**Hand-over after the visit to the university diffraction laboratory**

They study samples that must lie still, so they need a vertical theta-theta goniometer: X-ray tube on one arm, energy-dispersive detector on the other, both swinging about one horizontal line through the sample. We expect to sell two a year.

**Motion**
- Each arm travels from -2.5 to 60 degrees. Symmetric scans reach 2-theta = 90.
- Steps no coarser than 0.0025 degrees. Full travel within 90 s.
- The arms must stay up without power, and must not collide if the software fails.

**What it carries**
- Detector: 7 kg, 70 mm barrel. All its weight may rest on the outermost support, and its axis there may drop 0.5 mm at most.
- The laboratory's shielded tube: 84 mm square, 291 mm long, about 7.5 kg, 50 kV and 2 kW, cooled by water at 4 bar. Cable and hoses add 2 kg.
- Samples up to 5 kg and of differing height, on a surface of at least 180 x 180 mm, set 130 mm or more below the axis.
- Two slits on each arm, opening from shut to 1.5 mm, adjustable by 2.5 mm either way in height and sideways. The operator needs a visible mark of the axis to align them.

**Where it stands**
- On a bench in an interlocked radiation enclosure, indoors. Clear space is 1,500 mm wide, 1,150 high and 500 deep, not counting the detector, loose leads and position readout.
- Two people lift it in: 60 kg at most, readout included, detector not.
- The cabinet supplies 48 V for drives and 24 V for switches. Exposed metal is earthed to IEC 61010-1.

**Price**
Bought parts and workshop time should stay under 12,000 euros each, without tube, shield, generator and detector. Processes and suppliers are open.

# The design

## What the two arms ask

The tube arm is the heavy one. With slits, carriage, cable and hoses I estimate 25.5 kg at 0.31 m from the axis: 25.5 × 9.81 × 0.31 = 78 N m at level. On the other arm the detector alone gives 7 × 9.81 × 0.611 = 42 N m. It also hangs 130 mm in front of the arm's middle, which twists the arm with 9 N m.

So each drive needs about 80 N m, very fine steps, and a hold without power.

## Lifting an arm without a gearbox at the pivot

| Choice | Taken | Alternative | Why it loses |
|---|---|---|---|
| Drive | Screw in the arm draws a roller up the frame's sloping edge | Worm table at the pivot | A 0.9° half step needs 360:1 for 0.0025°; a 90:1 stage gives 0.01°. Two precision tables strain the price |
| Carriage to frame | Roller on the edge | Pinned link | A link and a second bearing joint per arm; the edge is one more cutter pass |
| Weight | Carried by the screw | Full counterweight | At 200 mm behind the axis, 78 N m needs 40 kg, which breaks the mass limit |
| Pivot | Interleaved forks | Arms side by side | Two 55 mm arms stand in different planes and need different optics mounts |

The edge slopes at 30°, and the roller's centre hangs 158 mm below the screw. The carriage runs from 442 mm out at -2.5° to 64 mm at 60°. At 5 mm/s that takes 378 / 5 = 76 s.

The lever is 853 mm per radian at level and 158 at the top. With a 2 mm lead, a half step is 5 µm:
- at level, 0.005 / 853 rad = 0.0003°;
- at 60°, 0.005 / 158 rad = 0.0018°, the coarsest.

I rate the carriage at 520 N. At its weakest place, the top, it gives 520 × 0.158 = 82 N m. With friction I estimate that the tube arm needs 430 N at most.

- **Motor:** a Tr12 x 2 screw takes 0.46 to 0.62 N m at 520 N, for friction of 0.10 to 0.15. The NEMA 23 stepper is rated at 1.5 N m.
- **Holding:** the thread's lead angle is 3.3° and its friction angle 5.9° at 0.10, so it locks itself and needs no brake.
- **Guides:** the roller's pull tips the carriage. Two ball carriages 57 mm apart each take 520 × 158 / 57 = 1.44 kN, against 3.92 kN static.

The rail alone guides. The bronze nut floats 0.2 mm sideways in its pocket, so screw and rail need no fine alignment. Weight keeps the play on one side.

## Two forks on one short shaft

Four cheeks, 9 or 9.5 mm thick, interleave round the 15 mm frame plate within the arms' 55 mm width. Flanged 25 x 37 x 7 bearings fit them. Each arm's pair stands 38 mm apart between centres; about 12 N m of overhang gives 12 / 0.038 = 320 N a bearing.

The stepped shaft's shoulder is clamped on the plate's face by one M8 screw at 16 kN, so that face squares the axis. The joint would open at 16 kN × 4.9 mm = 78 N m; both arms together ask about 23. Wave springs preload the bearings, so a width error of 0.2 mm changes the preload by only 26 N. A needle in the front cap marks the axis.

## An arm that is open underneath

The carriage's lug must pass through the arm's underside, so the beam is a 55 x 66 mm channel with a 30 mm slot, not a closed box. Its weakness is twist. With a torsion constant near 130,000 mm⁴, 9,000 × 535 / (26,000 × 130,000) = 1.4 mrad, or 0.19 mm at the detector's axis. A tie plate joins the two walls at the tip; tail block and motor housing are screwed to the rear wall only. The front wall is 5.5 mm thick beside the dovetail's root.

A 5.4 kg brass block behind the tube arm offsets part of the tube's twist. More brass would load the drive.

## Optics that slide and clamp

The front of each arm is a dovetail. Carriers hook under it, and a thumb screw with a brass gib clamps them. Four slit units sit on bought micrometer stages with ±3 mm each way; their blades open from 0 to 2 mm. Three split rings, bored to 70 mm, hold the detector's barrel. The tube hangs on a cross stage, leaning 4.3°, with a brace from its foot to the arm's tip.

## Keeping the arms apart

The arms' square roots have corners 36 mm out and 34 mm up. They meet when both angles add up to 180 - 2 × atan(34/36) = 93.3°. Two levers therefore cross behind the pivot like tongs. A switch trips at a sum of 90.5° and blocks upward moves in both drivers without software; rubber buffers touch at 90.8°.

## Making two a year

Castings would need patterns for a handful of pieces. Nearly everything is cut from plate, bar or sheet, and accurate motion is bought.

| Pieces | Material | Process and what it asks |
|---|---|---|
| Frame plate, arm beams | aluminium 6061-T6 | Router milling; rounded inside corners |
| Saddles, lugs, carriers, rings, shelf | aluminium 6061-T6 | Milling from few sides |
| Tie plates, brace, box panels | aluminium 5052-H32 | Laser, and folding where bent |
| Pivot shaft and sleeve | 42CrMo4 | Turned, hardened, ground |
| Cap, collar, spacer | stainless steel 303 | Turned |
| Gibs, jaw slides, balance weight | brass C360 | Milled |
| Guard flag | mild steel S235 | Laser; steel for the inductive switch |

Bought: motors, screws, rails, bearings, couplings, linear scales with readout, stages, blades, switches, connectors. Tube and shield are the laboratory's.

## Leads that swing

Motor and switch leads are tied along each arm's rear, bow behind the pivot and plug into the underside of a junction box. The box's cover takes their pull. 48 V and 24 V leave by different connectors. Earth straps bridge the pivot to each arm, and another reaches the shield.

## Assembly and service

1. Build the frame with feet, shelf and junction box.
2. Complete each arm on the bench: rail, carriage, screw, motor, scale, switches.
3. Slide both forks over the plate's lug. Fit shaft, sleeve, bearings, springs, cap and collar, then the guard levers.
4. Clamp on slits, rings and tube mount; hang the tube, brace and weight.
5. Plug in the leads and align the slits on the needle.

The tie plate comes off to reach the coupling. Optics come off by thumb screws.

## Check against the brief

- **Travel:** met, -2.5 to 60° an arm, and 2-theta = 90. One arm reaches 60° only while the other is at 30° or less.
- **Step:** met, 0.0018° at worst against 0.0025°. True positioning is to be tested.
- **Time:** met, 76 s against 90.
- **Hold without power:** met by the thread angles.
- **No collision:** to be tested. The switch is independent of software, but the levers' strength against a stalled drive is only estimated.
- **Detector drop, 0.5 mm:** to be tested; I estimate up to 0.28 mm, most at level. The outermost carrier's grip at 60°, with all 7 kg on it, is to be tested too.
- **Tube:** load met, 520 N at the carriage against an estimated 430. Water joints are to be tested at 4 bar. The tube's foot comes close to the bench, so the cable needs a right-angle plug, at most 100 mm high and 45 across, and the hoses elbows. The laboratory must still be asked for these.
- **Sample:** met. The shelf is 199 x 205 mm clear of the plate (180 x 180 asked), 147 mm below the axis (130 asked), and moves in 20 mm steps. At 50 N its rib sees under 4 MPa.
- **Slits and axis mark:** met. The blades open from shut to 2 mm (1.5 asked), the stages move 3 mm either way (2.5 asked), and the needle shows the axis.
- **Space:** met. 1,343 mm wide with arms down, about 1,020 high with one arm at its upper buffer, 422 deep; the clear space is 1,500 x 1,150 x 500.
- **Mass:** met by estimate. The program's estimate is 42.3 kg and a sum over the pieces gives 48.5, against 60 allowed; it is to be weighed.
- **Supply:** met for drives and switches, 48 and 24 V; the readout also needs a 230 V mains socket, which is still to be agreed with the laboratory.
- **Earthing:** straps are fitted; to be tested to IEC 61010-1.
- **Price:** not costed. Bought parts and workshop time have to be priced against the 12,000 euros before release. The roller drive, plate-cut pieces and catalogue guides serve it.

Only weight holds the rollers on their edges, so an arm can be lifted by hand, and once let go it drops back on any fingers under the roller. Safety for the operator's hands is therefore missed. Before release each lug needs a keeper that stops the roller from leaving its edge, and the force with which the drive could then press an arm down must be limited. Two things have to be worked out:
- **The keeper's shape:** the lug turns 62.5° against the edge over the travel, so a hook fixed to it will not do. The tube arm's lug also passes the dial gauge's stem with only 0.5 mm to spare.
- **The limit:** at stall the motor pushes the carriage with 520 × 1.5 / 0.62 = 1,260 N or more. With a keeper that would press the arm down with at least 1,260 × 0.158 = 199 N m at the top and 1,260 × 0.853 = 1,075 N m at level, besides its weight. The drivers must stop far below this and still lift the tube arm. Even the 430 N for lifting would press with 430 × 0.853 = 367 N m at level, so downward moves need a lower limit of their own.

The model still lacks both the keeper and this limit.

design.py (build123d, millimetres) builds the pieces and their assembly, and ends with product, the parts list, where each made piece names the folder of its shop programs. Its other words: bodies: what moves as one, the first standing still; joins: how the copies of a body hold; joints: a tree, each at 0 in the pose drawn; stops: copies that meet at the end of a range; couples: gears, screws, belts and cables; followers: pushed along until they touch; springs: their two ends; cables: drawn only; order: each copy with the way it comes from, and how far; show: about six seconds of the product at work; beside: lies by the product; carries: the load of its use; yearly: how many are made in a year; spec: the ratings, loads, sizes and flows of such a product; drives: what moves each axis; tools: tool points with their payload. Part 1 of 4:

FILE: design.py
"""Vertical theta-theta X-ray diffractometer.

Two arms swing about one line through the sample. Each arm is a screw slide: its carriage
carries a lug with a roller, which climbs the frame plate's sloping edge and so lifts the arm.
"""
import math
from collections import defaultdict

from build123d import *


# ---------------------------------------------------------------- sizes
# Frame. The plate's front face is y = 0.
AXIS_Z = 418
PLATE_T = 15
MID = PLATE_T / 2
PLATE_HALF, PLATE_FOOT, PLATE_TOP = 588, 83, 378
RAMP, KNEE_X, LUG_R = 30, 157, 33
WINDOW_X, WINDOW_Z, WINDOW = 201, 192, (122, 134)
POCKET_Z, POCKET, POCKET_DEEP = 224, (200, 264), 3
ROW_X, ROW_Z, ROW_PITCH, ROW_COUNT = 94, 113, 20, 12
LANE_FIRST, LANE_PITCH, LANE_COUNT, LANE_VEE, LANE_DEEP = 14, 7, 12, 120, 0.7  # the pocket's cutter lanes, as shallow vees
SLING_X, SLING_Z = 529, 97
STOP_X = 148
LEG_X, LEG, LEG_OVER, LEG_CORNER, FOOT_Y = 455, 25.4, 12, 6, (-178, 193)
GUSSET_T, GUSSET_Z, GUSSET_Y, GUSSET_TOP, GUSSET_END = 15, (110, 145), (35, 85), 158, 100
FOOT_D, FOOT_HEX_Z, FOOT_STUD = 47, 26, 55
SHELF_Z, SHELF_T, SHELF_HALF, SHELF_FRONT = 271, 10, 99.7, -205
SHELF_BACK_T, SHELF_BACK_Z, SHELF_ROWS, RIB_T = 10, 205, (5, 7), 10
SHELF_SCREW_Y, SHELF_REAR_X, RIB_SCREW_Z = -197, 70, (222, 248)
EARTH_AT, BOND_AT, LOCK_T = (380, 115), (120, 105), 0.9
GAUGE_X, GAUGE_Y, GAUGE_Z, GAUGE_D, GAUGE_TIP, GAUGE_TRAVEL, GAUGE_SCREWS = 191, -14, 326, 55, 386.5, 10.5, 12
ROD_D, ROD_X = 6.35, (-251, 179)

# Junction box on the plate's back, and the leads that plug into its underside.
BOX_T, BOX_R, BOX_HALF, BOX_Z, BOX_REAR, BOX_PLAY, BOX_FLANGE = 1.52, 2, 108, (170, 240), 66, 0.2, 126
PANEL_SCREW, BOX_SCREW_X, BOX_SCREW_Z, BOX_TIE_X, BOX_TIE_Z = (80, 222), 119, (182, 228), 60, 215
SOCKET_Y, SOCKET_X, TRUNK_X, SOCKET_PLAY = 42, {"motor": 92, "outer": 70, "inner": 50, "guard": 30}, {-1: -24, 1: 6}, 0.2
# Sockets: panel thread, tail, flange and its height, mouth and its depth. Plugs: thread and its length, body and its length.
M12_SOCKET, M12_PLUG = (16, 19, 20, 4, 12, 9), (12, 8.5, 20, 46.5)  # IEC 61076-2-101
M8_SOCKET, M8_PLUG = (10, 15, 13, 3, 8, 7), (8, 6.5, 12.5, 36.5)  # IEC 61076-2-104
TRUNK_THREAD, TRUNK_TAIL, TRUNK_PLUG_L = 16, 7.5, 44  # GX16
STRIP_Z, STRIP_POLES, STRIP_PITCH, STRIP_W, STRIP_H, STRIP_BODY, STRIP_WIRE, STRIP_HOLES = 213, 8, 10, 19, 15.5, 7.4, 3.9, 20
MOTOR_LEAD, SWITCH_LEAD, SCALE_LEAD, EARTH_LEAD = 5, 4, 4, 3.4
# Where each lead lies in a cable tie, from the motor's: off the face, away from the screw, and its diameter.
BUNDLE = {"motor": (0, 0, MOTOR_LEAD), "earth": (2.7, -3.25, EARTH_LEAD), "outer": (4.5, 0, SWITCH_LEAD), "inner": (2.7, 3.6, SWITCH_LEAD)}
CLIP_T, CLIP_TAB, LEAD_CLIP, LEAD_CLIPS_AT, BAND_W, BAND_REACH = 1.2, 6, 4, ((310, 235), (133, 262)), 3.6, 11

# Pivot. Four cheeks interleave round the plate's lug.
SHAFT_D, PIVOT_OD, PIVOT_W, PIVOT_FLANGE, PIVOT_FLANGE_T, SPACER_T = 25, 37, 7, 40, 1.5, 3
CAP_D, CAP_T, CAP_BOSS = 58, 5, 0.5
PILOT_D, PILOT_L, CAP_STUD, SEAT_D, SEAT_RELIEF, COLLAR_D = 16, 6, 19, 18, (17.4, 2), 31
NEEDLE_D, NEEDLE_TIP = 4, -101
NEEDLE_HEAD = (4.8, 2)
WAVE_D, WAVE_T, SPRING_H, COLLAR_T = (25.3, 30.3), 1.2, 2, 6  # both wave springs are 4 high when free
SPACER_BORE, SPACER_D = SHAFT_D + 0.1, 30

# Arm: x runs out from the pivot, z is square to it.
ANGLE, LOWEST, HIGHEST = 20.8, -2.5, 60
# Either arm reaches 60 while the other is at 30 or less. Together they scan to 45 each, for their square roots would meet at a sum of 93.3.
TWO_THETA, GUARD_SUM, BUFFER_SUM = 90, 90.5, 90.8  # both angles added: a scan ends, the guard switch trips, the guard's buffers touch
ARM_FRONT, ARM_REAR, ARM_LOW, ARM_TOP, ARM_ROOT, ARM_END = -20, 35, -32, 34, 36, 592
ROOT_R, FORK_END, FORK_R = 32, 39, 5
CHEEKS = {1: ((-9.5, -0.5), (25.5, ARM_REAR)), -1: ((ARM_FRONT, -10.5), (15.5, 24.5))}
PIVOT_FACES = {1: (-10, ARM_REAR), -1: (ARM_FRONT, 25)}  # outer faces of each arm's bearings
DOVE_HALF, DOVE_DEEP, DOVE_ANGLE, DOVE_CUTTER, DOVE_RUNOUT = 26.5, 7, 60, 20, 50
DOVE_ROOT = DOVE_HALF - DOVE_DEEP / math.tan(math.radians(DOVE_ANGLE))
CHANNEL_W, CHANNEL_TOP, CHANNEL_START, CHANNEL_R = 30, 18, 44, 8.5
HOUSING_FACE, MOTOR_FACE, HOUSING_HALF, HOUSING_SCREW_X = 546, 600, 28.5, (560, 578)
INSERT_W, INSERT_Z, INSERT_SCREW_Z = CHANNEL_W - 0.1, (-HOUSING_HALF, CHANNEL_TOP - 0.05), (-20, 13.5)
TAIL_FACE, TAIL_SCREW_X = 60.8, 56.6
TAIL_FIT, CIRCLIP_GROOVE, CIRCLIP_T, CIRCLIP_LAND = 8.005, (7.6, 0.9), 0.8, 1.5  # 8 k5 for the 608; DIN 471
TIE_X, TIE_REAR, TIE_T, TIE_SCREW_X = (548, 607), 33, 3.04, (553, 586)
THRUST_OD, THRUST_W, JOURNAL_D, DRIVE_END_D, SCREW_D, LEAD = 22, 7, 8, 6.35, 12, 2
RETAINER_T, RETAINER_SCREW, BUFFER_T, BUFFER_Z = 3.04, (10, 13), 2, -20.5
COUPLING_X, COUPLING_L, COUPLING_WINDOW, SCREW_END = 567, 25, (26, 16), 578
MOTOR_S, MOTOR_L, MOTOR_PITCH, MOTOR_PILOT, MOTOR_SHAFT, MOTOR_FRONT, MOTOR_REAR = 56.4, 71, 47.14, 38.1, 21, 5, 15  # NEMA 23
RAIL_X, RAIL_L, RAIL_PITCH, RAIL_HOLES, RAIL_W, RAIL_H, GUIDE_H = 302, 480, 25, 19, 12, 8, 13  # miniature rail 12
FLANK_ROOM = 0.15  # rail, guide blocks and nut each lie on one flank of their seat, and have this room at the other
RAIL_SEAT, RAIL_GROOVE = CHANNEL_TOP + 2, (RAIL_L + 14, RAIL_W + FLANK_ROOM)
RAIL_GROOVE_Y = {side: MID - side * FLANK_ROOM / 2 for side in (1, -1)}
BLOCK_X, BLOCK_L, BLOCK_W, BLOCK_STEEL, BLOCK_HOLES, BLOCK_THREAD = (20.5, 77.5), 34.7, 27, 21.7, (15, 20), 3.5
SCALE_X, SCALE_L, SCALE_Z, SCALE_T, SCALE_H, SCALE_HOLES = 346, 490, -8, 14, 24, 236
HEAD_X, HEAD_HOLES, HEAD_PLATE_T, HEAD_SCREW = 90, 20, 4.76, 5
SWITCH_Z, SWITCH_GAP, SWITCH_RANGE, OVERRUN = 13, 1, 2, 1
SWITCH_IN, SWITCH_OUT = ARM_REAR - MID - BLOCK_W / 2 - SWITCH_GAP, 22
CLIP_X, CLIP_Z, ARM_BOND_X = (150, 270, 400, 500), 15, 195

# Guard: two levers cross behind the pivot like tongs, and close under it as the arms rise. Their x and z hold when they are shut.
GUARD_T, GUARD_GAP, GUARD_HUB, GUARD_EYE = 12, 1, {1: 25, -1: 22}, {1: 34, -1: 22}
GUARD_PIN, GUARD_PIN_SEAT, GUARD_PINS, GUARD_SCREWS, GUARD_LINE, GUARD_FOOT = 10, 9.5, (48, 90), (62, 76), -7, 18  # on the arm
GUARD_KNEE, GUARD_HEEL, GUARD_NECK, GUARD_BELLY, GUARD_JAW, GUARD_HEAD = 60, (40, -26), (-6, -62), (20, -70), (-98, -160), -109
GUARD_SWITCH_Z, GUARD_BUFFER_Z, GUARD_CLIP_AT, GUARD_GRIP = -150, (-117, -130), (5, -92), 8.5
FLAG_T, FLAG_TOP, FLAG_SCREW_Z = 3.04, -102, (-107, -140)

# Carriage: x runs out from the roller's centre.
ROLLER_D, ROLLER_BORE, ROLLER_W, ROLLER_DROP, AXLE_D = 40, 17, 12, 158, 10
SADDLE_W, SADDLE_X, SADDLE_TOP, SADDLE_STEP, SADDLE_LOW, SADDLE_FOOT_X = 34, (2, 96), RAIL_SEAT - GUIDE_H, -33, -42, 81
SADDLE_NECK, SADDLE_LIP, SCREW_SLOT = CHANNEL_W - 1, 1.5, SCREW_D + 1
NUT_X, NUT_L, NUT_W, NUT_H, NUT_CORNER, NUT_FLOAT = sum(BLOCK_X) / 2, 20, 22, 18, 2.5, 0.2
LUG_X, LUG_NOSE, LUG_WEB, LUG_POCKET_Z, LUG_SLOT, LUG_SLOT_Z = (3, 79), 19, 12, (-53, -124), 16, -135
LUG_RIB = ((30, 46), (6, 22))  # the rib's edges at the top and the bottom of the pockets
LUG_SCREW_X, LUG_SCREW_Y = 57, 11
LUG_BOLT_X, LUG_BOLT_Z, LUG_DOWEL_X = 47, -24, (20, 68)

# Optics. The beam lies in the plane y = BEAM.
BEAM = -123
CARRIER_FACE, CARRIER_BACK, CARRIER_TOP, CARRIER_JAW = -32, -13.5, 38, 31
SHORT_CARRIER, LONG_CARRIER, LONG_THUMBS, CARRIER_HOLES = 25, 120, 31, 15
THUMB_Y, THUMB_L, JAW_NOTCH, CARRIER_SCREW = -17.5, 10, (5, 10), (-45, 3)
GROOVE_BACK, GROOVE_TOP, GIB_L, GIB_PLAY, GIB_SEAT = -15, 33, 20, 0.5, 1
GIB_TOP = GROOVE_TOP - GIB_PLAY
SLITS = ((1, 106, 1), (1, 172, -1), (-1, 113, -1), (-1, 169, 1))  # arm, distance, the way that the holder's foot points
STAGE_TRAVEL, STAGE_FACE = 3, -49
BRACKET_W, BRACKET_T, BRACKET_TOP, BRACKET_LOW, BRACKET_FRONT, BRACKET_HOLES, BRACKET_HOLES_Z = 45, 8, 31, -54, -145, 20, 3
TABLE_Z, TABLE_HOLES, BASE_HOLES = -30, (16, 24), (32, 24)
HOLDER_X, HOLDER_T, HOLDER_FOOT, HOLDER_FOOT_T, HOLDER_TOP, SLIT_W = 22, 12, 37, 7, 19, 45
HOLDER_HOLE_Z, HOLDER_SEAM_Z, SCRIBE = -15, -27, (0.8, 0.3)
APERTURE_W, APERTURE_T, APERTURE_LOW, KNOB_Z = 24, 8, -11, 10
APERTURE_HEAD, APERTURE_EARS, APERTURE_PLAY = (HOLDER_TOP + 0.5, HOLDER_TOP + 4), SLIT_W + 5, 0.15
BODY_T, BODY_Z, BODY_SCREWS = 11, (-18, 20), ((-17.5, -8), (17.5, 13))
BODY_WINDOW, BODY_TICK_X, BODY_TICK_Z, DRAG_Z = (2, 9, -9.5), (3, 6), (-7, -12), 17
DRAG_SINK, DRAG_SCREW_L, DRAG_D = 3, 4, 2.4
JAW_W, JAW_H, JAW_T, BLADE, GAP, JAW_SPRINGS, JAW_SEAT = 27, 11, 7, (1.5, 6), 1, 8, 5
JAW_EDGE = GAP / 2 + 1  # the blade stands 1 proud of its slide
SLIT_SCREW_L, SLIT_PITCH, SLIT_RELIEF, KNOB = 11.5, 0.5, (2.3, 1.5), (10, 6)
RING_T, RING_BORE, RING_HALF, RING_ROOT, RING_NOSE, RING_SHOULDER, RING_FLAT, RING_WAIST = 12, 70, 46, 31, 44, 16, 21, 44
RING_SCREW_Z, RING_BLEND = 39, 6.35
RING_GRIP, RING_NIP = 13, 0.2
RING_PAIR_X, END_CARRIER_X, END_RING_X, END_FOOT_T = 348, 579, 32, 8
RING_X = (LONG_CARRIER - RING_T) / 2

# Tube: origin in the middle of the housing's top.
TUBE_CARRIER_X, LEVER_X, TAKE_OFF, LEVER_AT, SLEEVE_D, SLEEVE_L = 345, 44, 4.3, (130, -6), 16, 19
TUBE_S, TUBE_L, TUBE_BASE, TUBE_BORE, PIPE_AT, TUBE_COVER_SCREWS = 84, 275, 16, 66, 31.5, (23.5, (-99, -252))
TUBE_FLANGE, TUBE_HEAD, TUBE_SEAT, TUBE_NECK, TUBE_WALL, TUBE_CORE = (-3, 0.5), 70, -30, 44, 4, (-261, -40)
WATER_D, WATER_Z, RISER_AT = 5, (-266, -8), 19.5
SOCKET_RING, BACK_PINHOLE, WASHER = (32, 70, 7), (3, 8), (5.3, 10, 1)
SOCKET_SPIGOT, STUB_HEX, STUB_SINK, STUB_NUT = (40, 8), (11, 4), (16, 4), (10, 2)
SEAL_BORE, SEAL_CORD, SEAL_SQUEEZED, SEAL_ROOM = 6, 1.5, 1.2, 2  # O-ring 6 x 1.5
SHUTTER_X, SHUTTER_Y, SHUTTER_T, SHUTTER_STEM, SHUTTER_FLAG, SHUTTER_LIFT, SHUTTER_CRANK = -39.5, BEAM - 12, 2, 6, 5.5, 10, (-116, -112)
SHIELD_BOND_Z, STRAP_AT = -85, (210, -15)
PORT_Z = LEVER_AT[1] - (LEVER_AT[0] + TUBE_S / 2) * math.tan(math.radians(TAKE_OFF))  # where the arm's line, and so the beam, leaves the housing
BACK_T, BACK_TOP, BACK_HOLES, BACK_SCREWS, BRACE_SCREWS = 4.76, 22, 42, (35, -65), (26, -256)
CROSS_X, CROSS_HOLES, TUBE_BRACKET_T, TUBE_BRACKET_HALF, TUBE_BRACKET_FRONT, TUBE_FOOT, TUBE_FOOT_SCREWS = 98, (42, 48), 11, 32, -173, (150, 10), 16
BRACE_T, BRACE_R, BRACE_W, BRACE_KNEE, BRACE_HEEL, BRACE_ELBOW, BRACE_TIP, BRACE_SLOT = 4.76, 6, 76, -238, -268, -30, 24, (8, 5.5)
POST_X, POST_T, POST_HALF, POST_FRONT, POST_SCREWS = 542, 12, 25, -162, 30
WEIGHT_X, WEIGHT, WEIGHT_Y, WEIGHT_TOP, WEIGHT_SCREWS, WEIGHT_SCREW_Z = 332, (80, 50, 160), 51, 33, 25, 15

# On the bench
POINTER_AT, POINTER_BASE, POINTER_WIRE, POINTER_REACH, POINTER_BEND, POINTER_SEAT = (-200, -16), (42, 14), 2, 120, 6, 10
READOUT_AT, READOUT_TURN, READOUT = (-704, -173), 24.5, (250, 55, 173)
PLUG_AT = (322, -192)

# ISO metric screws: pitch, clearance hole, counterbore, cap head, hexagon key
PITCH = {3: 0.5, 4: 0.7, 5: 0.8, 6: 1, 8: 1.25, 10: 1.5}
CLEAR = {3: 3.4, 4: 4.5, 5: 5.5, 6: 6.6, 8: 9}
SINK = {3: 6.2, 4: 8, 5: 9.5, 6: 11, 8: 14.5}
HEAD = {3: 5.5, 4: 7, 5: 8.5, 6: 10, 8: 13}
KEY = {3: 2.5, 4: 3, 5: 4, 6: 5, 8: 6}
CONE = 2.24  # countersunk head, in diameters
PRESS, SLIP = -0.02, 0.02  # what a bore differs from the standard part in it

X, Y, Z = Vector(1, 0, 0), Vector(0, 1, 0), Vector(0, 0, 1)
BOTH = (-1, 1)
UP = (Align.CENTER, Align.CENTER, Align.MIN)
CUT = Mode.SUBTRACT


def sin(degrees):
    return math.sin(math.radians(degrees))


def cos(degrees):
    return math.cos(math.radians(degrees))


ROLLER_OFFSET = KNEE_X * sin(RAMP) + (PLATE_TOP - AXIS_Z) * cos(RAMP) + ROLLER_D / 2  # from the axis to the roller's path


def roller_x(angle):
    """How far out along the arm the roller stands when the arm is at that angle."""
    return (ROLLER_OFFSET + ROLLER_DROP * cos(angle + RAMP)) / sin(angle + RAMP)


def arm_angle(x):
    return math.degrees(math.atan2(ROLLER_DROP, x) + math.asin(ROLLER_OFFSET / math.hypot(x, ROLLER_DROP))) - RAMP


# About 1 mm past each end of the working range a guide block trips a switch, and 2 mm later the saddle meets a buffer.
SWITCH_X = (round(roller_x(HIGHEST) - OVERRUN + BLOCK_X[0] - BLOCK_STEEL / 2), round(roller_x(LOWEST) + OVERRUN + BLOCK_X[1] + BLOCK_STEEL / 2))
STROKE = (TAIL_FACE + BUFFER_T - SADDLE_X[0], HOUSING_FACE - RETAINER_T - BUFFER_T - SADDLE_X[1])
# The guard switch has 3.3 to its flag at the end of a scan. It trips at 2, at 1.6 for certain, and has 1.2 left when the buffers touch.
GUARD_CLOSED = round(SWITCH_RANGE + GUARD_SWITCH_Z * math.radians(BUFFER_SUM - GUARD_SUM), 1)


def row_z(k):
    return ROW_Z + k * ROW_PITCH


def flank(y):
    """Half the dovetail's width at that depth."""
    return DOVE_HALF - (y - ARM_FRONT) * (DOVE_HALF - DOVE_ROOT) / DOVE_DEEP


# ---------------------------------------------------------------- features
def front(y):
    """Sketch plane with x and z; a negative extrude runs toward +y."""
    return Plane((0, y, 0), x_dir=X, z_dir=-Y)


def across(x):
    """Sketch plane with y and z; an extrude runs toward +x."""
    return Plane((x, 0, 0), x_dir=Y, z_dir=X)


def block(xs, ys, zs, mode=Mode.ADD):
    with Locations((min(xs), min(ys), min(zs))):
        Box(abs(xs[1] - xs[0]), abs(ys[1] - ys[0]), abs(zs[1] - zs[0]), align=Align.MIN, mode=mode)


def pair(half, middle=0):
    return middle - half, middle + half


def outline(*points, mode=Mode.ADD):
    turn = sum(a[0] * b[1] - b[0] * a[1] for a, b in zip(points, points[1:] + points[:1]))
    Polygon(*(points if turn > 0 else points[::-1]), align=None, mode=mode)


def tangent(spot, centre, radius, way):
    """Where a line from the spot touches a circle."""
    angle = math.atan2(spot[1] - centre[1], spot[0] - centre[0]) + way * math.acos(radius / math.dist(spot, centre))
    return centre[0] + radius * math.cos(angle), centre[1] + radius * math.sin(angle)


def near(corners, *points):
    return [min(corners, key=lambda v: math.dist((v.X, v.Y), p)) for p in points]


def pin(spots, way, d, length, mode=Mode.ADD):
    with Locations(*[Plane(spot, z_dir=way) for spot in spots]):
        Cylinder(d / 2, length, align=UP, mode=mode)


def lead_in(spots, way, d, size):
    with Locations(*[Plane(spot, z_dir=way) for spot in spots]):
        Cone(d / 2 + size, d / 2, size, align=UP, mode=CUT)


def bore(spots, way, d, depth, lead=0):
    pin(spots, way, d, depth, CUT)
    if lead:
        lead_in(spots, way, d, lead)


def tapped(spots, way, m, engaged):
    """A blind thread for a screw that enters by `engaged`, with room for the tap's lead."""
    bore(spots, way, m, engaged + 1.6 * PITCH[m])
    bore(spots, way, round(m - PITCH[m] + 0.01, 1), engaged + 3.4 * PITCH[m])


def counterbored(spots, way, m, depth, sunk=None):
    bore(spots, way, CLEAR[m], depth)
    bore(spots, way, SINK[m], sunk or m + 0.5)


def countersunk(spots, way, m, depth):
    bore(spots, way, CLEAR[m], depth)
    lead_in(spots, way, CLEAR[m], (CONE * m - CLEAR[m]) / 2)


def turned(*profile):
    """A solid of revolution about z from (radius, z) corners."""
    with BuildPart() as part:
        with BuildSketch(Plane.XZ):
            outline(*profile)
        revolve(axis=Axis.Z)
    return part.part


def sleeve(inner, outer, length, edge=0.3):
    a, b = inner / 2, outer / 2
    return turned((a, 0), (b - edge, 0), (b, edge), (b, length - edge), (b - edge, length), (a + edge, length), (a, length - edge))


def ring(inner, outer, length, edge=0.3):
    a, b = inner / 2, outer / 2
    return turned((a + edge, 0), (b - edge, 0), (b, edge), (b, length - edge), (b - edge, length), (a + edge, length), (a, length - edge), (a, edge))


# ---------------------------------------------------------------- frame
ROW_HOLES = [(s * ROW_X, POCKET_DEEP, row_z(k)) for s in BOTH for k in range(ROW_COUNT)]
GAUGE_HOLES = [(GAUGE_X, PLATE_T, z) for z in pair(GAUGE_SCREWS, GAUGE_Z)]
STOP_HOLES = [(s * STOP_X, MID, PLATE_TOP) for s in BOTH]
PANEL_HOLES = [(x, PLATE_T, PANEL_SCREW[1]) for x in pair(PANEL_SCREW[0])]
BOX_HOLES = [(x, PLATE_T, z) for x in pair(BOX_SCREW_X) for z in BOX_SCREW_Z]
STRIP_SPOTS = [(x, PLATE_T, STRIP_Z) for x in pair(STRIP_HOLES)]
CLIP_REACH = CLIP_TAB + LEAD_CLIP / 2
LEAD_CLIP_HOLES = [(s * (x - CLIP_REACH), PLATE_T, z) for s in BOTH for x, z in LEAD_CLIPS_AT]
BOND_HOLES, EARTH_HOLE = {s: (s * BOND_AT[0], PLATE_T, BOND_AT[1]) for s in BOTH}, (EARTH_AT[0], PLATE_T, EARTH_AT[1])
SHELF_UNDER = SHELF_Z - SHELF_T
SHELF_BACK_Y = POCKET_DEEP - SHELF_BACK_T
SHELF_REAR_Y = POCKET_DEEP - SHELF_BACK_T / 2


def lanes():
    """Width and height of each cutter lane's centre line in the pocket."""
    return [tuple(size - 2 * (LANE_FIRST + k * LANE_PITCH) for size in POCKET) for k in range(LANE_COUNT)]


def make_frame_plate():
    toe = PLATE_TOP - (PLATE_HALF - KNEE_X) * sin(RAMP) / cos(RAMP)
    half = [(PLATE_HALF, PLATE_FOOT), (PLATE_HALF, toe), (KNEE_X, PLATE_TOP), (LUG_R, PLATE_TOP), (LUG_R, AXIS_Z)]
    with BuildPart() as plate:
        with BuildSketch(front(0)) as face:
            outline(*half, *[(-x, z) for x, z in half[::-1]])
            fillet(near(face.vertices(), *[(s * x, z) for s in BOTH for x, z in (half[0], half[1], half[3])]), 5)
            with Locations((0, AXIS_Z)):
                Circle(LUG_R)
            with Locations(*[(s * WINDOW_X, WINDOW_Z) for s in BOTH]):
                RectangleRounded(*WINDOW, 5, mode=CUT)
        extrude(amount=-PLATE_T)
        with BuildSketch(front(0)), Locations((0, POCKET_Z)):
            RectangleRounded(*POCKET, 5)
        extrude(amount=-POCKET_DEEP, mode=CUT)
        for w, h in lanes():
            for grow, mode in ((1, CUT), (-1, Mode.ADD)):
                for y, half in ((POCKET_DEEP, LANE_DEEP * sin(LANE_VEE / 2) / cos(LANE_VEE / 2)), (POCKET_DEEP + LANE_DEEP, 0.03)):
                    with BuildSketch(front(y)), Locations((0, POCKET_Z)):
                        Rectangle(w + 2 * grow * half, h + 2 * grow * half)
                loft(ruled=True, mode=mode)
        bore(ROW_HOLES, Y, 5, PLATE_T)
        bore([(0, 0, AXIS_Z)], Y, SEAT_D, PLATE_T, 0.3)
        counterbored([(s * LEG_X, 0, z) for s in BOTH for z in GUSSET_Z], Y, 6, PLATE_T)
        bore([(s * SLING_X, 0, SLING_Z) for s in BOTH], Y, 10.5, PLATE_T, 1)
        bore(GAUGE_HOLES, -Y, CLEAR[4], PLATE_T)
        tapped([*PANEL_HOLES, *BOX_HOLES], -Y, 4, 6.5)
        tapped(STRIP_SPOTS, -Y, 3, 7.1)
        tapped([*LEAD_CLIP_HOLES, *BOND_HOLES.values(), EARTH_HOLE], -Y, 4, 5.6)
        tapped(STOP_HOLES, -Z, 4, 8)
    return plate.part


LEG_ENDS = {-1: FOOT_Y[0] - LEG_OVER, 1: FOOT_Y[1] + LEG_OVER}


def make_outrigger():
    half = LEG / 2
    with BuildPart() as bar:
        block(pair(half), tuple(LEG_ENDS.values()), pair(half))
        for way, end in LEG_ENDS.items():
            for x, z in [(x, z) for x in BOTH for z in BOTH]:
                split(bisect_by=Plane((x * (half - LEG_CORNER), end, z * half), z_dir=(x, way * math.sqrt(2), z)), keep=Keep.BOTTOM)
        bore([(0, y, half) for y in FOOT_Y], -Z, 8, LEG)
        bore([(0, y, half) for y in GUSSET_Y], -Z, CLEAR[6], LEG)
    return bar.part


def make_gusset():
    with BuildPart() as gusset:
        with BuildSketch(across(-GUSSET_T / 2)):
            outline((PLATE_T, PLATE_FOOT), (GUSSET_END, PLATE_FOOT), (GUSSET_END, PLATE_FOOT + 22), (PLATE_T + 22, GUSSET_TOP), (PLATE_T, GUSSET_TOP))
        extrude(amount=GUSSET_T)
        tapped([(0, PLATE_T, z) for z in GUSSET_Z], Y, 6, 11.5)
        tapped([(0, y, PLATE_FOOT) for y in GUSSET_Y], Z, 6, 11.5)
    return gusset.part


def make_shelf():
    with BuildPart() as shelf:
        with BuildSketch(Plane.XY.offset(SHELF_UNDER)) as top:
            outline((-SHELF_HALF, SHELF_FRONT), (SHELF_HALF, SHELF_FRONT), (SHELF_HALF, POCKET_DEEP - 0.2), (-SHELF_HALF, POCKET_DEEP - 0.2))
            fillet(top.vertices().group_by(Axis.Y)[0], 5)
        extrude(amount=SHELF_T)
        countersunk([(0, SHELF_SCREW_Y, SHELF_Z), *[(x, SHELF_REAR_Y, SHELF_Z) for x in pair(SHELF_REAR_X)]], -Z, 3, SHELF_T)
    return shelf.part


def make_shelf_back():
    with BuildPart() as back:
        block(pair(SHELF_HALF), (SHELF_BACK_Y, POCKET_DEEP), (SHELF_BACK_Z, SHELF_UNDER))
        bore([(x, SHELF_BACK_Y, row_z(k)) for x in pair(ROW_X) for k in SHELF_ROWS], Y, CLEAR[5], SHELF_BACK_T)
        counterbored([(0, POCKET_DEEP, z) for z in RIB_SCREW_Z], -Y, 5, SHELF_BACK_T)
        tapped([(x, SHELF_REAR_Y, SHELF_UNDER) for x in pair(SHELF_REAR_X)], -Z, 3, 6)
    return back.part


def make_shelf_rib():
    nose = SHELF_FRONT + 2
    with BuildPart() as rib:
        with BuildSketch(across(-RIB_T / 2)):
            outline((SHELF_BACK_Y, SHELF_UNDER), (nose, SHELF_UNDER), (nose, SHELF_UNDER - 11), (SHELF_BACK_Y, SHELF_BACK_Z + 3))
        extrude(amount=RIB_T)
        tapped([(0, SHELF_BACK_Y, z) for z in RIB_SCREW_Z], -Y, 5, 11.5)
        tapped([(0, SHELF_SCREW_Y, SHELF_UNDER)], -Z, 3, 6)
    return rib.part


MOTOR_SOCKETS = list(pair(SOCKET_X["motor"]))
SWITCH_SOCKETS = [*pair(SOCKET_X["outer"]), *pair(SOCKET_X["inner"]), SOCKET_X["guard"]]
DECK_HOLES = [(x, d + SOCKET_PLAY) for xs, d in ((MOTOR_SOCKETS, M12_SOCKET[0]), (SWITCH_SOCKETS, M8_SOCKET[0]), (TRUNK_X.values(), TRUNK_THREAD)) for x in xs]
BOX_FACE = BOX_REAR + BOX_T
BOX_TIE_HOLES = {s: (s * (BOX_TIE_X + BAND_REACH), BOX_FACE, BOX_TIE_Z) for s in BOTH}
BOX_CLIP_HOLE = (SOCKET_X["guard"] - CLIP_REACH, BOX_FACE, BOX_TIE_Z)
# Middle lines of the two sheets: the panel's in y and z, the cover's in x and y.
PANEL_LINE = [(y, z) for z, way in ((BOX_Z[0] + BOX_T / 2, 1), (BOX_Z[1] - BOX_T / 2, -1)) for y in (BOX_REAR, PLATE_T + BOX_T / 2)[::way]]
COVER_LINE = [(s * x, y + BOX_T / 2) for s in BOTH for x, y in ((BOX_HALF + BOX_PLAY + BOX_T / 2, BOX_REAR), (BOX_HALF + BOX_PLAY + BOX_T / 2, PLATE_T), (BOX_FLANGE, PLATE_T))[::s]]


def make_socket_panel():
    """Deck, back and roof of the junction box. The sockets look down, so nothing falls or drips into them."""
    with BuildPart() as panel:
        with BuildSketch(across(-BOX_HALF)):
            with BuildLine():
                FilletPolyline(*PANEL_LINE, radius=BOX_R + BOX_T / 2)
            trace(line_width=BOX_T)
        extrude(amount=2 * BOX_HALF, dir=X)
        fillet(panel.edges().filter_by(Axis.Z).group_by(Axis.Y)[-1], BOX_R)
        bore(PANEL_HOLES, Y, CLEAR[4], BOX_T)
        bore(STRIP_SPOTS, Y, CLEAR[3], BOX_T)
        for x, d in DECK_HOLES:
            bore([(x, SOCKET_Y, BOX_Z[0])], Z, d, BOX_T)
    return panel.part


def make_box_cover():
    """It closes the box's rear and ends, and carries the ties that take the leads' pull."""
    with BuildPart() as cover:
        with BuildSketch(Plane.XY.offset(BOX_Z[0])):
            with BuildLine():
                FilletPolyline(*COVER_LINE, radius=BOX_R + BOX_T / 2)
            trace(line_width=BOX_T)
        extrude(amount=BOX_Z[1] - BOX_Z[0], dir=Z)
        bore(BOX_HOLES, Y, CLEAR[4], BOX_T)
        bore([*BOX_TIE_HOLES.values(), BOX_CLIP_HOLE], -Y, CLEAR[4], BOX_T)
    return cover.part


def make_alignment_rod():
    with BuildPart() as rod:
        pin([(ROD_X[0], 0, 0)], X, ROD_D, ROD_X[1] - ROD_X[0])
    return rod.part


def make_pointer_base():
    with BuildPart() as base:
        Cylinder(POINTER_BASE[0] / 2, POINTER_BASE[1], align=UP)
        chamfer(base.edges().filter_by(GeomType.CIRCLE), 0.5)
        bore([(0, 0, POINTER_BASE[1])], -Z, POINTER_WIRE + 0.1, POINTER_SEAT)
    return base.part


POINTER_FOOT, POINTER_TOP = POINTER_BASE[1] - POINTER_SEAT, AXIS_Z - SHELF_Z


def make_pointer_wire():
    """Standing on the shelf, its arm is level with the axis."""
    with BuildPart() as wire:
        with BuildLine():
            FilletPolyline((0, 0, POINTER_FOOT), (0, 0, POINTER_TOP), (-POINTER_REACH, 0, POINTER_TOP), radius=POINTER_BEND)
        with BuildSketch(Plane.XY.offset(POINTER_FOOT)):
            Circle(POINTER_WIRE / 2)
        sweep()
    return wire.part


# ---------------------------------------------------------------- pivot, along z from the front
# The collar's screw, at 16 kN, clamps the plate's lug between the shaft's shoulder and the sleeve. The plate's face so squares the axis
# and places both arms; the shoulder would lift at 78 N m, and the loaded arms ask 23.
# Both front bearings lean on the cap, and both rear ones slide on the sleeve. A wave spring between the rear ones presses with 130 N
# and one behind them with 260 N, so each arm's pair carries 130 N; 0.2 of error in a gap is 26 N.
SHOULDER, SHAFT_L = -ARM_FRONT, ARM_REAR - ARM_FRONT + SPRING_H - 1  # the shaft ends 1 short of the collar
PIVOT_SLEEVE_L = ARM_REAR + SPRING_H - PLATE_T  # the collar seats on its end, which sets the spring
SHAFT_FIT, SEAT_FIT, SHAFT_EDGE, SHAFT_SCREW = SHAFT_D - 0.01, SEAT_D - 0.005, 0.8, 13  # the journal is never over a bearing's least bore, so the inner rings slide; seat h5
PILOT_FIT, PILOT_DEEP, PILOT_EDGE, PIVOT_SLEEVE_EDGE = PILOT_D - SLIP, PILOT_L + 1, 0.5, 0.4
CAP_BOSS_D, STUD_RELIEF, NEEDLE_POINT = 28.8, (7.8, 3), (0.6, 10)


def make_pivot_shaft():
    a, b, e, root, land = SHAFT_FIT / 2, SEAT_FIT / 2, SHAFT_EDGE, SEAT_RELIEF[0] / 2, SHOULDER + SEAT_RELIEF[1]
    with BuildPart() as shaft:
        with BuildSketch(Plane.XZ):
            outline((0, 0), (a - e, 0), (a, e), (a, SHOULDER), (root, SHOULDER), (root, land), (b, land), (b, SHAFT_L - e), (b - e, SHAFT_L), (0, SHAFT_L))
        revolve(axis=Axis.Z)
        bore([(0, 0, 0)], Z, PILOT_D, PILOT_DEEP, PILOT_EDGE)
        tapped([(0, 0, 0)], Z, 10, CAP_STUD)
        tapped([(0, 0, SHAFT_L)], -Z, 8, SHAFT_SCREW)
    return shaft.part


def make_pivot_sleeve():
    return ring(SEAT_D, SHAFT_FIT, PIVOT_SLEEVE_L, PIVOT_SLEEVE_EDGE)


def make_pivot_cap():
    """Its pilot centres it in the shaft, and the needle's hole is reamed in the same chucking."""
    r, face, boss, pilot, root, start = CAP_D / 2, -CAP_BOSS - CAP_T, CAP_BOSS_D / 2, PILOT_FIT / 2, STUD_RELIEF[0] / 2, PILOT_L + STUD_RELIEF[1]
    with BuildPart() as cap:
        with BuildSketch(Plane.XZ):
            outline((0, face), (r - 1, face), (r, face + 1), (r, -CAP_BOSS), (boss, -CAP_BOSS), (boss, 0), (pilot, 0), (pilot, PILOT_L - PILOT_EDGE), (pilot - PILOT_EDGE, PILOT_L),
                    (root, PILOT_L), (root, start), (5, start + 5 - root), (5, CAP_STUD - 5 + root), (root, CAP_STUD), (0, CAP_STUD))
        revolve(axis=Axis.Z)
        bore([(0, 0, CAP_STUD)], -Z, NEEDLE_D + SLIP, CAP_STUD - face, 0.2)
    return cap.part


NEEDLE_L = ARM_FRONT + CAP_STUD - NEEDLE_TIP


def make_axis_needle():
    """It slips through the cap from behind, point first, until its head meets the stud; retaining compound holds it."""
    r, head, back = NEEDLE_D / 2, NEEDLE_HEAD[0] / 2, -NEEDLE_HEAD[1]
    return turned((0, back), (head, back), (head, 0), (r, 0), (r, NEEDLE_L - NEEDLE_POINT[1]), (NEEDLE_POINT[0] / 2, NEEDLE_L), (0, NEEDLE_L))


def make_pivot_collar():
    with BuildPart() as collar:
        Cylinder(COLLAR_D / 2, COLLAR_T, align=UP)
        chamfer(collar.edges().filter_by(GeomType.CIRCLE), 0.5)
        bore([(0, 0, 0)], Z, CLEAR[8], COLLAR_T)
    return collar.part


def make_pivot_spacer():
    """It touches the front bearings' inner rings only."""
    return sleeve(SPACER_BORE, SPACER_D, SPACER_T)


# ---------------------------------------------------------------- arms
RAIL_SPOTS = [(k - (RAIL_HOLES - 1) / 2) * RAIL_PITCH for k in range(RAIL_HOLES)]
WALL = ARM_REAR - MID - CHANNEL_W / 2
TIE_FRONT = ARM_FRONT + DOVE_DEEP - MID
TIE_SPOTS = [(x, y) for x in TIE_SCREW_X for y in ((TIE_FRONT - CHANNEL_W / 2) / 2, (CHANNEL_W + WALL) / 2)]


def beam(side):
    """side 1 carries the tube, -1 the detector; x is measured toward that side."""
    cheeks = CHEEKS[side]
    ends = (side * ARM_ROOT, side * ARM_END)
    with BuildPart() as arm:
        block(ends, (ARM_FRONT, ARM_REAR), (ARM_LOW, ARM_TOP))
        with BuildSketch(front(cheeks[0][0])):
            Circle(ROOT_R)
            outline((0, -ROOT_R), (ends[0], ARM_LOW), (ends[0], ARM_TOP), (0, ROOT_R))
        extrude(amount=cheeks[0][0] - cheeks[1][1])
        with BuildSketch(Plane.XY.offset(ARM_LOW)), Locations((0, (cheeks[0][1] + cheeks[1][0]) / 2)):
            RectangleRounded(2 * FORK_END, cheeks[1][0] - cheeks[0][1], FORK_R)
        extrude(amount=ARM_TOP - ARM_LOW, mode=CUT)
        with BuildSketch(Plane.XY.offset(ARM_LOW)), Locations((side * (CHANNEL_START + ARM_END / 2), MID)):
            RectangleRounded(ARM_END, CHANNEL_W, CHANNEL_R)
        extrude(amount=CHANNEL_TOP - ARM_LOW, mode=CUT)
        with BuildSketch(Plane.XY.offset(CHANNEL_TOP)), Locations((side * RAIL_X, RAIL_GROOVE_Y[side])):  # one flank of this groove lines the rail up
            SlotOverall(*RAIL_GROOVE)
        extrude(amount=RAIL_SEAT - CHANNEL_TOP, mode=CUT)
        # dovetail for the carriers; it runs out where the front cheek begins
        start, root, r = (0 if side > 0 else -DOVE_RUNOUT), ARM_FRONT + DOVE_DEEP, DOVE_CUTTER / 2
        for s in BOTH:
            middle, neck = s * (DOVE_ROOT + r), r - DOVE_HALF + DOVE_ROOT
            with BuildSketch(across(start)):
                outline((root, middle - r), (root, middle + r), (ARM_FRONT, middle + neck), (ARM_FRONT, middle - neck))
            extrude(amount=side * ARM_END, mode=CUT)
            if side < 0:
                with Locations(Plane((start, ARM_FRONT, middle), z_dir=Y)):
                    Cone(neck, r, DOVE_DEEP, align=UP, mode=CUT)
        bore([(0, ARM_FRONT, 0)], Y, PIVOT_OD + PRESS, ARM_REAR - ARM_FRONT)
        for face, way in zip(PIVOT_FACES[side], (Y, -Y)):
            bore([(0, face, 0)], way, PIVOT_FLANGE + 1, PIVOT_FLANGE_T)
            lead_in([Vector(0, face, 0) + way * PIVOT_FLANGE_T], way, PIVOT_OD + PRESS, 0.4)
        tapped([(side * (RAIL_X + x), MID, RAIL_SEAT) for x in RAIL_SPOTS], Z, 3, 6.5)
        tapped([(side * x, MID + y, ARM_LOW) for x, y in TIE_SPOTS], Z, 3, 7)
        counterbored([(side * x, ARM_REAR, z) for x in (TAIL_SCREW_X, *HOUSING_SCREW_X) for z in INSERT_SCREW_Z], -Y, 4, WALL)
        small = [(x, SCALE_Z) for x in pair(SCALE_HOLES, SCALE_X)] + [(x, CLIP_Z) for x in (*CLIP_X, ARM_BOND_X)] + [(x, GUARD_LINE) for x in GUARD_SCREWS]
        bore([(side * x, ARM_REAR, z) for x, z in small], -Y, 4, WALL)
        bore([(side * x, ARM_REAR, SWITCH_Z) for x in SWITCH_X], -Y, 8, WALL)  # M8 x 1
        bore([(side * x, ARM_REAR, GUARD_LINE) for x in GUARD_PINS], -Y, GUARD_PIN + PRESS, GUARD_PIN_SEAT + 0.5, 0.4)
        if side > 0:
            bore([(x, ARM_REAR, WEIGHT_SCREW_Z) for x in pair(WEIGHT_SCREWS, WEIGHT_X)], -Y, 8, WALL)
            tapped([(STRAP_AT[0], ARM_FRONT, STRAP_AT[1])], Y, 4, 5.6)
    return arm.part


def make_tube_beam():
    return beam(1)


def make_detector_beam():
    return beam(-1)


RETAINER_SPOTS = [(y, z) for y in pair(RETAINER_SCREW[0]) for z in pair(RETAINER_SCREW[1])]
MOTOR_SPOTS = [(y, z) for y in pair(MOTOR_PITCH / 2) for z in pair(MOTOR_PITCH / 2)]
THRUST_END = HOUSING_FACE + 2 * THRUST_W


def make_motor_housing():
    """It and the tail block are tapped from both sides, so that they fit either arm."""
    with BuildPart() as housing:
        block((ARM_END, MOTOR_FACE), pair(HOUSING_HALF), pair(HOUSING_HALF))
        chamfer(housing.edges().filter_by(Axis.X), 2)
        block((HOUSING_FACE, ARM_END), pair(INSERT_W / 2), INSERT_Z)
        bore([(MOTOR_FACE, 0, 0)], -X, MOTOR_PILOT + 0.1, 2.5, 0.5)  # NEMA 23 pilot
        bore([(MOTOR_FACE, 0, 0)], -X, 24, MOTOR_FACE - THRUST_END - 3)
        bore([(HOUSING_FACE, 0, 0)], X, THRUST_OD, 2 * THRUST_W, 0.4)
        bore([(HOUSING_FACE, 0, 0)], X, 19, 2 * THRUST_W + 3)
        with BuildSketch(Plane.XY.offset(INSERT_Z[0])), Locations((HOUSING_SCREW_X[1], 0)):  # window for the coupling's screws
            RectangleRounded(*COUPLING_WINDOW, 5)
        extrude(amount=INSERT_Z[1] - INSERT_Z[0], mode=CUT)
        bore([(MOTOR_FACE, y, z) for y, z in MOTOR_SPOTS], -X, 5, MOTOR_FACE - ARM_END)
        tapped([(HOUSING_FACE, y, z) for y, z in RETAINER_SPOTS], X, 3, 7)
        for s in BOTH:
            tapped([(HOUSING_SCREW_X[0], s * INSERT_W / 2, z) for z in INSERT_SCREW_Z], -s * Y, 4, 8)
            bore([(HOUSING_SCREW_X[1], s * INSERT_W / 2, z) for z in INSERT_SCREW_Z], -s * Y, 4, INSERT_W / 2)
    return housing.part


def make_bearing_retainer():
    face = HOUSING_FACE - RETAINER_T
    with BuildPart() as retainer:
        with BuildSketch(across(face)):
            with Locations((0, sum(INSERT_Z) / 2)):
                RectangleRounded(INSERT_W - 1, INSERT_Z[1] - INSERT_Z[0] - 1, 2)
            Circle(9, mode=CUT)
        extrude(amount=RETAINER_T)
        countersunk([(face, y, z) for y, z in RETAINER_SPOTS], X, 3, RETAINER_T)
    return retainer.part


def make_tail_block():
    with BuildPart() as tail:
        block((CHANNEL_START + CHANNEL_R, TAIL_FACE), pair(INSERT_W / 2), INSERT_Z)
        bore([(TAIL_FACE, 0, 0)], -X, THRUST_OD + SLIP, 2 * THRUST_W, 0.4)  # the bearing floats here
        for s in BOTH:
            tapped([(TAIL_SCREW_X, s * INSERT_W / 2, z) for z in INSERT_SCREW_Z], -s * Y, 4, 8)
    return tail.part


def make_tie_plate():
    """It joins the channel's walls under the arm's tip, against twist, and covers the coupling."""
    with BuildPart() as tie:
        block(TIE_X, (TIE_FRONT, TIE_REAR - MID), pair(TIE_T / 2))
        fillet(tie.edges().filter_by(Axis.Z), 2)
        bore([(x, y, -TIE_T / 2) for x, y in TIE_SPOTS], Z, CLEAR[3], TIE_T)
    return tie.part


# The tube arm's lever lies next to the arms and the detector arm's behind it; both jaws lie in the first one's plane.
GUARD_FRONT = ARM_REAR + GUARD_GAP
GUARD_Y, GUARD_BACK = GUARD_FRONT + GUARD_T / 2, {1: GUARD_FRONT + GUARD_T, -1: GUARD_FRONT + 2 * GUARD_T + GUARD_GAP}
GUARD_CLIP_HOLE = (GUARD_CLIP_AT[0], GUARD_BACK[-1], GUARD_CLIP_AT[1])
FLAG_SPOTS = [(0, GUARD_Y, z) for z in FLAG_SCREW_Z]


def shut(side, x, z=GUARD_LINE):
    """A place on the arm, as its lever has it."""
    angle = BUFFER_SUM / 2
    return side * (x * cos(angle) - z * sin(angle)), x * sin(angle) + z * cos(angle)


def on_foot(side, xs, y):
    return [(x, y, z) for x, z in [shut(side, x) for x in xs]]

def guard_lever(side, face):
    """Its jaw stands `face` back from the plane in which the two meet. Two dowels take the moment into the arm."""
    back, hub, toe, r = GUARD_BACK[side], GUARD_HUB[side], shut(side, GUARD_PINS[1]), GUARD_FOOT / 2 + 1
    knee, heel = shut(side, GUARD_KNEE, GUARD_LINE + r), shut(side, *GUARD_HEEL)
    neck, belly = [(side * x, z) for x, z in (GUARD_NECK, GUARD_BELLY)]
    jaw = [(-side * x, z) for x, way in ((face + GUARD_T, 1), (face, -1)) for z in GUARD_JAW[::way]]
    with BuildPart() as lever:
        with BuildSketch(front(back)) as web:
            with BuildLine():
                upper = Polyline(shut(side, GUARD_PINS[1], GUARD_LINE + r), knee, tangent(knee, (0, 0), hub, side))
                lower = Polyline(tangent(neck, (0, 0), hub, -side), neck, *jaw, belly, heel, tangent(heel, toe, r, side))
                for before, after in ((upper, lower), (lower, upper)):
                    TangentArc(before @ 1, after @ 0, tangent=before % 1)
            make_face()
            fillet(near(web.vertices(), knee, neck, jaw[0], jaw[-1], belly, heel), 8)
        extrude(amount=GUARD_T, dir=-Y)
        with BuildSketch(front(ARM_REAR)):
            SlotCenterPoint(shut(side, sum(GUARD_PINS) / 2), toe, GUARD_FOOT)
        extrude(amount=ARM_REAR + GUARD_T - back)
        bore([(0, back, 0)], -Y, GUARD_EYE[side], GUARD_T)
        bore(on_foot(side, GUARD_PINS, ARM_REAR), Y, GUARD_PIN + SLIP, back - ARM_REAR, 0.4)
        counterbored(on_foot(side, GUARD_SCREWS, back), -Y, 4, back - ARM_REAR, back - ARM_REAR - GUARD_GRIP)
    return lever.part


def make_flag_lever():
    with BuildPart() as lever:
        add(guard_lever(1, FLAG_T))
        bore([Vector(spot) - X * FLAG_T for spot in FLAG_SPOTS], -X, 3, GUARD_T)
    return lever.part


def make_switch_lever():
    with BuildPart() as lever:
        add(guard_lever(-1, BUFFER_T))
        block((BUFFER_T, BUFFER_T + GUARD_T), (GUARD_FRONT, GUARD_BACK[-1]), (GUARD_HEAD, GUARD_JAW[1]))
        bore([(BUFFER_T, GUARD_Y, GUARD_SWITCH_Z)], X, 8, GUARD_T)  # M8 x 1
        tapped([GUARD_CLIP_HOLE], -Y, 4, 5.6)
    return lever.part


def make_guard_flag():
    """Flat mild steel, wider than the switch, which so has its full range. The buffers meet it too."""
    with BuildPart() as flag:
        block((-FLAG_T, 0), pair(GUARD_T / 2, GUARD_Y), (FLAG_TOP, GUARD_JAW[1]))
        fillet(flag.edges().filter_by(Axis.X), 1)
        countersunk(FLAG_SPOTS, -X, 3, FLAG_T)
    return flag.part


BLOCK_SPOTS = [(x, y) for x in pair(BLOCK_HOLES[0] / 2) for y in pair(BLOCK_HOLES[1] / 2)]
BLOCK_GRIP = 17  # metal under the heads of the carriage screws


def make_saddle():
    """One lip lines the guide blocks up. The nut bears on its pocket's inner end and floats sideways, so only the rail guides."""
    with BuildPart() as saddle:
        block(SADDLE_X, pair(SADDLE_NECK / 2), (SADDLE_STEP, SADDLE_TOP + SADDLE_LIP))
        block((SADDLE_X[0], SADDLE_FOOT_X), pair(SADDLE_W / 2), (SADDLE_LOW, SADDLE_STEP))
        block(SADDLE_X, (-BLOCK_W / 2 - FLANK_ROOM, BLOCK_W / 2), (SADDLE_TOP, RAIL_SEAT), CUT)
        block(SADDLE_X, pair(SCREW_SLOT / 2), (-SCREW_SLOT / 2, SADDLE_TOP), CUT)
        with BuildSketch(), Locations((NUT_X + FLANK_ROOM / 2, 0)):
            RectangleRounded(NUT_L + FLANK_ROOM, NUT_W + 2 * NUT_FLOAT, NUT_CORNER)
        extrude(amount=NUT_H / 2 + NUT_FLOAT, both=True, mode=CUT)
        counterbored([(b + x, y, SADDLE_LOW) for b in BLOCK_X for x, y in BLOCK_SPOTS], Z, 3, SADDLE_TOP - SADDLE_LOW, SADDLE_TOP - SADDLE_LOW - BLOCK_GRIP)
        counterbored([(LUG_BOLT_X, 0, 0)], -Z, 8, -SADDLE_LOW, -LUG_BOLT_Z)
        tapped([(LUG_SCREW_X, y, SADDLE_LOW) for y in pair(LUG_SCREW_Y)], Z, 4, 9)
        bore([(x, 0, SADDLE_LOW) for x in LUG_DOWEL_X], Z, 4 + SLIP, 10, 0.3)
        tapped([(HEAD_X, y, SADDLE_STEP) for y in pair(HEAD_SCREW)], Z, 4, 7.3)
    return saddle.part


def make_lug():
    top, low = LUG_POCKET_Z
    inner, outer = (LUG_X[0], SADDLE_LOW), (LUG_X[1], top + 4)
    centre = (0, -ROLLER_DROP)
    with BuildPart() as lug:
        with BuildSketch(front(-SADDLE_W / 2)):
            outline(inner, tangent(inner, centre, LUG_NOSE, 1), tangent(outer, centre, LUG_NOSE, -1), outer, (LUG_X[1], SADDLE_LOW))
            with Locations(centre):
                Circle(LUG_NOSE)
        extrude(amount=-SADDLE_W)
        for y in (-SADDLE_W / 2, LUG_WEB / 2):
            with BuildSketch(front(y)) as pockets:
                for k, far in enumerate((-40, 100)):
                    outline((far, top), (LUG_RIB[0][k], top), (LUG_RIB[1][k], low), (far, low))
                fillet([v for v in pockets.vertices() if -40 < v.X < 100], 6.5)
            extrude(amount=-(SADDLE_W - LUG_WEB) / 2, mode=CUT)
        block((-40, 60), pair(LUG_SLOT / 2), (-ROLLER_DROP - LUG_NOSE, LUG_SLOT_Z), CUT)
        bore([(0, -SADDLE_W / 2, -ROLLER_DROP)], Y, AXLE_D + PRESS, SADDLE_W, 0.5)
        tapped([(LUG_BOLT_X, 0, SADDLE_LOW)], -Z, 8, 12)
        bore([(LUG_SCREW_X, y, SADDLE_LOW) for y in pair(LUG_SCREW_Y)], -Z, CLEAR[4], SADDLE_LOW - top)
        bore([(x, 0, SADDLE_LOW) for x in LUG_DOWEL_X], -Z, 4 + PRESS, 9.5, 0.3)
    return lug.part


BUSH_FLANGE, BUSH_FLANGE_D = (LUG_SLOT - ROLLER_W) / 2 - 0.05, 23
BUSH_BORE, BUSH_D, BUSH_L = AXLE_D + SLIP, ROLLER_BORE + 0.012, ROLLER_W / 2 - 0.2


def make_roller_bush():
    a, b, c, length = BUSH_BORE / 2, BUSH_D / 2, BUSH_FLANGE_D / 2, BUSH_L
    return turned((a, -BUSH_FLANGE), (c, -BUSH_FLANGE), (c, 0), (b, 0), (b, length - 0.4), (b - 0.4, length), (a + 0.3, length), (a, length - 0.3))


HEAD_Y = ARM_REAR - MID + SCALE_T / 2


def make_head_bracket():
    with BuildPart() as bracket:
        with BuildSketch(Plane.XY.offset(-HEAD_PLATE_T / 2)) as plan:
            outline((-7.5, -12), (7.5, -12), (7.5, HEAD_Y - 8), (HEAD_HOLES + 8, HEAD_Y - 8), (HEAD_HOLES + 8, HEAD_Y + 8), (-HEAD_HOLES - 8, HEAD_Y + 8), (-HEAD_HOLES - 8, HEAD_Y - 8), (-7.5, HEAD_Y - 8))
            fillet(plan.vertices(), 2.5)
            with Locations(*[(0, y) for y in pair(HEAD_SCREW)], *[(x, HEAD_Y) for x in pair(HEAD_HOLES)]):
                Circle(2.4, mode=CUT)
        extrude(amount=HEAD_PLATE_T)
    return bracket.part


# ---------------------------------------------------------------- carriers, slits and rings
CARRIER_T = ARM_FRONT - CARRIER_FACE


def carrier(length, thumbs, holes=()):
    with BuildPart() as saddle:
        with BuildSketch(across(-length / 2)):
            outline((CARRIER_FACE, ARM_LOW), (CARRIER_BACK, ARM_LOW), (CARRIER_BACK, -flank(CARRIER_BACK)), (ARM_FRONT, -DOVE_HALF),
                    (ARM_FRONT, GROOVE_TOP), (GROOVE_BACK, GROOVE_TOP), (GROOVE_BACK, CARRIER_JAW), (CARRIER_BACK, CARRIER_JAW),
                    (CARRIER_BACK, CARRIER_TOP), (CARRIER_FACE + 8, CARRIER_TOP), (CARRIER_FACE + 8, CARRIER_JAW + 1), (CARRIER_FACE, CARRIER_JAW + 1))
        extrude(amount=length)
        if length > SHORT_CARRIER:  # the upper jaw stands only under the thumb screws, between notches
            ends = [-length / 2, *[x for thumb in thumbs for x in pair(GIB_L / 2, thumb)], length / 2]
            for between in zip(ends[::2], ends[1::2]):
                block(between, (CARRIER_FACE, CARRIER_BACK), (CARRIER_JAW, CARRIER_TOP), CUT)
            with BuildSketch(front(CARRIER_FACE)), Locations(*[(x, CARRIER_JAW) for thumb in thumbs for x in pair((GIB_L + JAW_NOTCH[0]) / 2, thumb)]):
                SlotOverall(2 * JAW_NOTCH[1], JAW_NOTCH[0], rotation=90)
            extrude(amount=-CARRIER_T, mode=CUT)
        bore([(length / 2, CARRIER_FACE + CARRIER_T / 2, 0)], -X, 3, 5)
        bore([(x, THUMB_Y, CARRIER_TOP) for x in thumbs], -Z, 4, CARRIER_TOP - GROOVE_TOP)
        if holes:
            counterbored([(x, ARM_FRONT, z) for x in holes for z in pair(CARRIER_HOLES)], -Y, 5, CARRIER_T)
        else:
            bore([(LEVER_X, CARRIER_FACE, 0)], Y, 8, CARRIER_T)
            bore([(x, CARRIER_FACE, z) for x, z in (CARRIER_SCREW, *[(LEVER_X, z) for z in pair(TUBE_FOOT_SCREWS)])], Y, 5, CARRIER_T)
    return saddle.part


def make_short_carrier():
    return carrier(SHORT_CARRIER, [0], [0])


def make_ring_carrier():
    return carrier(LONG_CARRIER, pair(LONG_THUMBS), pair(RING_X))


def make_tube_carrier():
    return carrier(LONG_CARRIER, pair(LONG_THUMBS))


def make_gib():
    """The thumb screw drives it down the dovetail's flank, and its tongue draws the carrier against the arm."""
    a, b, shoulder = ARM_FRONT + 0.1, CARRIER_BACK - 0.1, CARRIER_JAW - GIB_PLAY
    with BuildPart() as gib:
        with BuildSketch(across(-GIB_L / 2)):
            outline((a, flank(a)), (b, flank(b)), (b, shoulder), (GROOVE_BACK, shoulder), (GROOVE_BACK, GIB_TOP), (a, GIB_TOP))
        extrude(amount=GIB_L)
        block(pair(2.8), (a, b), (GIB_TOP - GIB_SEAT, GIB_TOP), CUT)  # the screw's tip keeps it from sliding out
    return gib.part


BRACKET_SPOTS = [(x, z) for x in pair(BRACKET_HOLES / 2) for z in pair(BRACKET_HOLES / 2, BRACKET_HOLES_Z)]
BASE_SPOTS = [(x, y) for x in pair(BASE_HOLES[0] / 2) for y in pair(BASE_HOLES[1] / 2, BEAM)]
BRACKET_SEAT = BRACKET_LOW + BRACKET_T


def make_slit_bracket():
    face = STAGE_FACE - BRACKET_T
    with BuildPart() as bracket:
        with BuildSketch(across(-BRACKET_W / 2)) as section:
            outline((STAGE_FACE, BRACKET_TOP), (STAGE_FACE, BRACKET_LOW), (BRACKET_FRONT, BRACKET_LOW), (BRACKET_FRONT, BRACKET_SEAT), (face, BRACKET_SEAT), (face, BRACKET_TOP))
            fillet(near(section.vertices(), (face, BRACKET_SEAT)), 7)
        extrude(amount=BRACKET_W)
        counterbored([(x, face, z) for x, z in BRACKET_SPOTS], Y, 3, BRACKET_T)
        counterbored([(x, y, BRACKET_LOW) for x, y in BASE_SPOTS], Z, 3, BRACKET_T)
    return bracket.part


def holder_face(way):
    """x of the face that carries the slit body."""
    return HOLDER_T - HOLDER_X if way > 0 else HOLDER_X


def holder_seam(way):
    inner = way * (HOLDER_T - HOLDER_X)
    return [(inner, TABLE_Z + HOLDER_FOOT_T), (inner, HOLDER_SEAM_Z), (-way * HOLDER_X, HOLDER_SEAM_Z)]


def scribe(*lines):
    """Engraves straight lines in a slit's front face."""
    with BuildSketch(front(BEAM - SLIT_W / 2)) as marks:
        for a, b in lines:
            SlotCenterPoint((Vector(a) + Vector(b)) / 2, b, SCRIBE[0])
    extrude(marks.sketch, amount=-SCRIBE[1], mode=CUT)
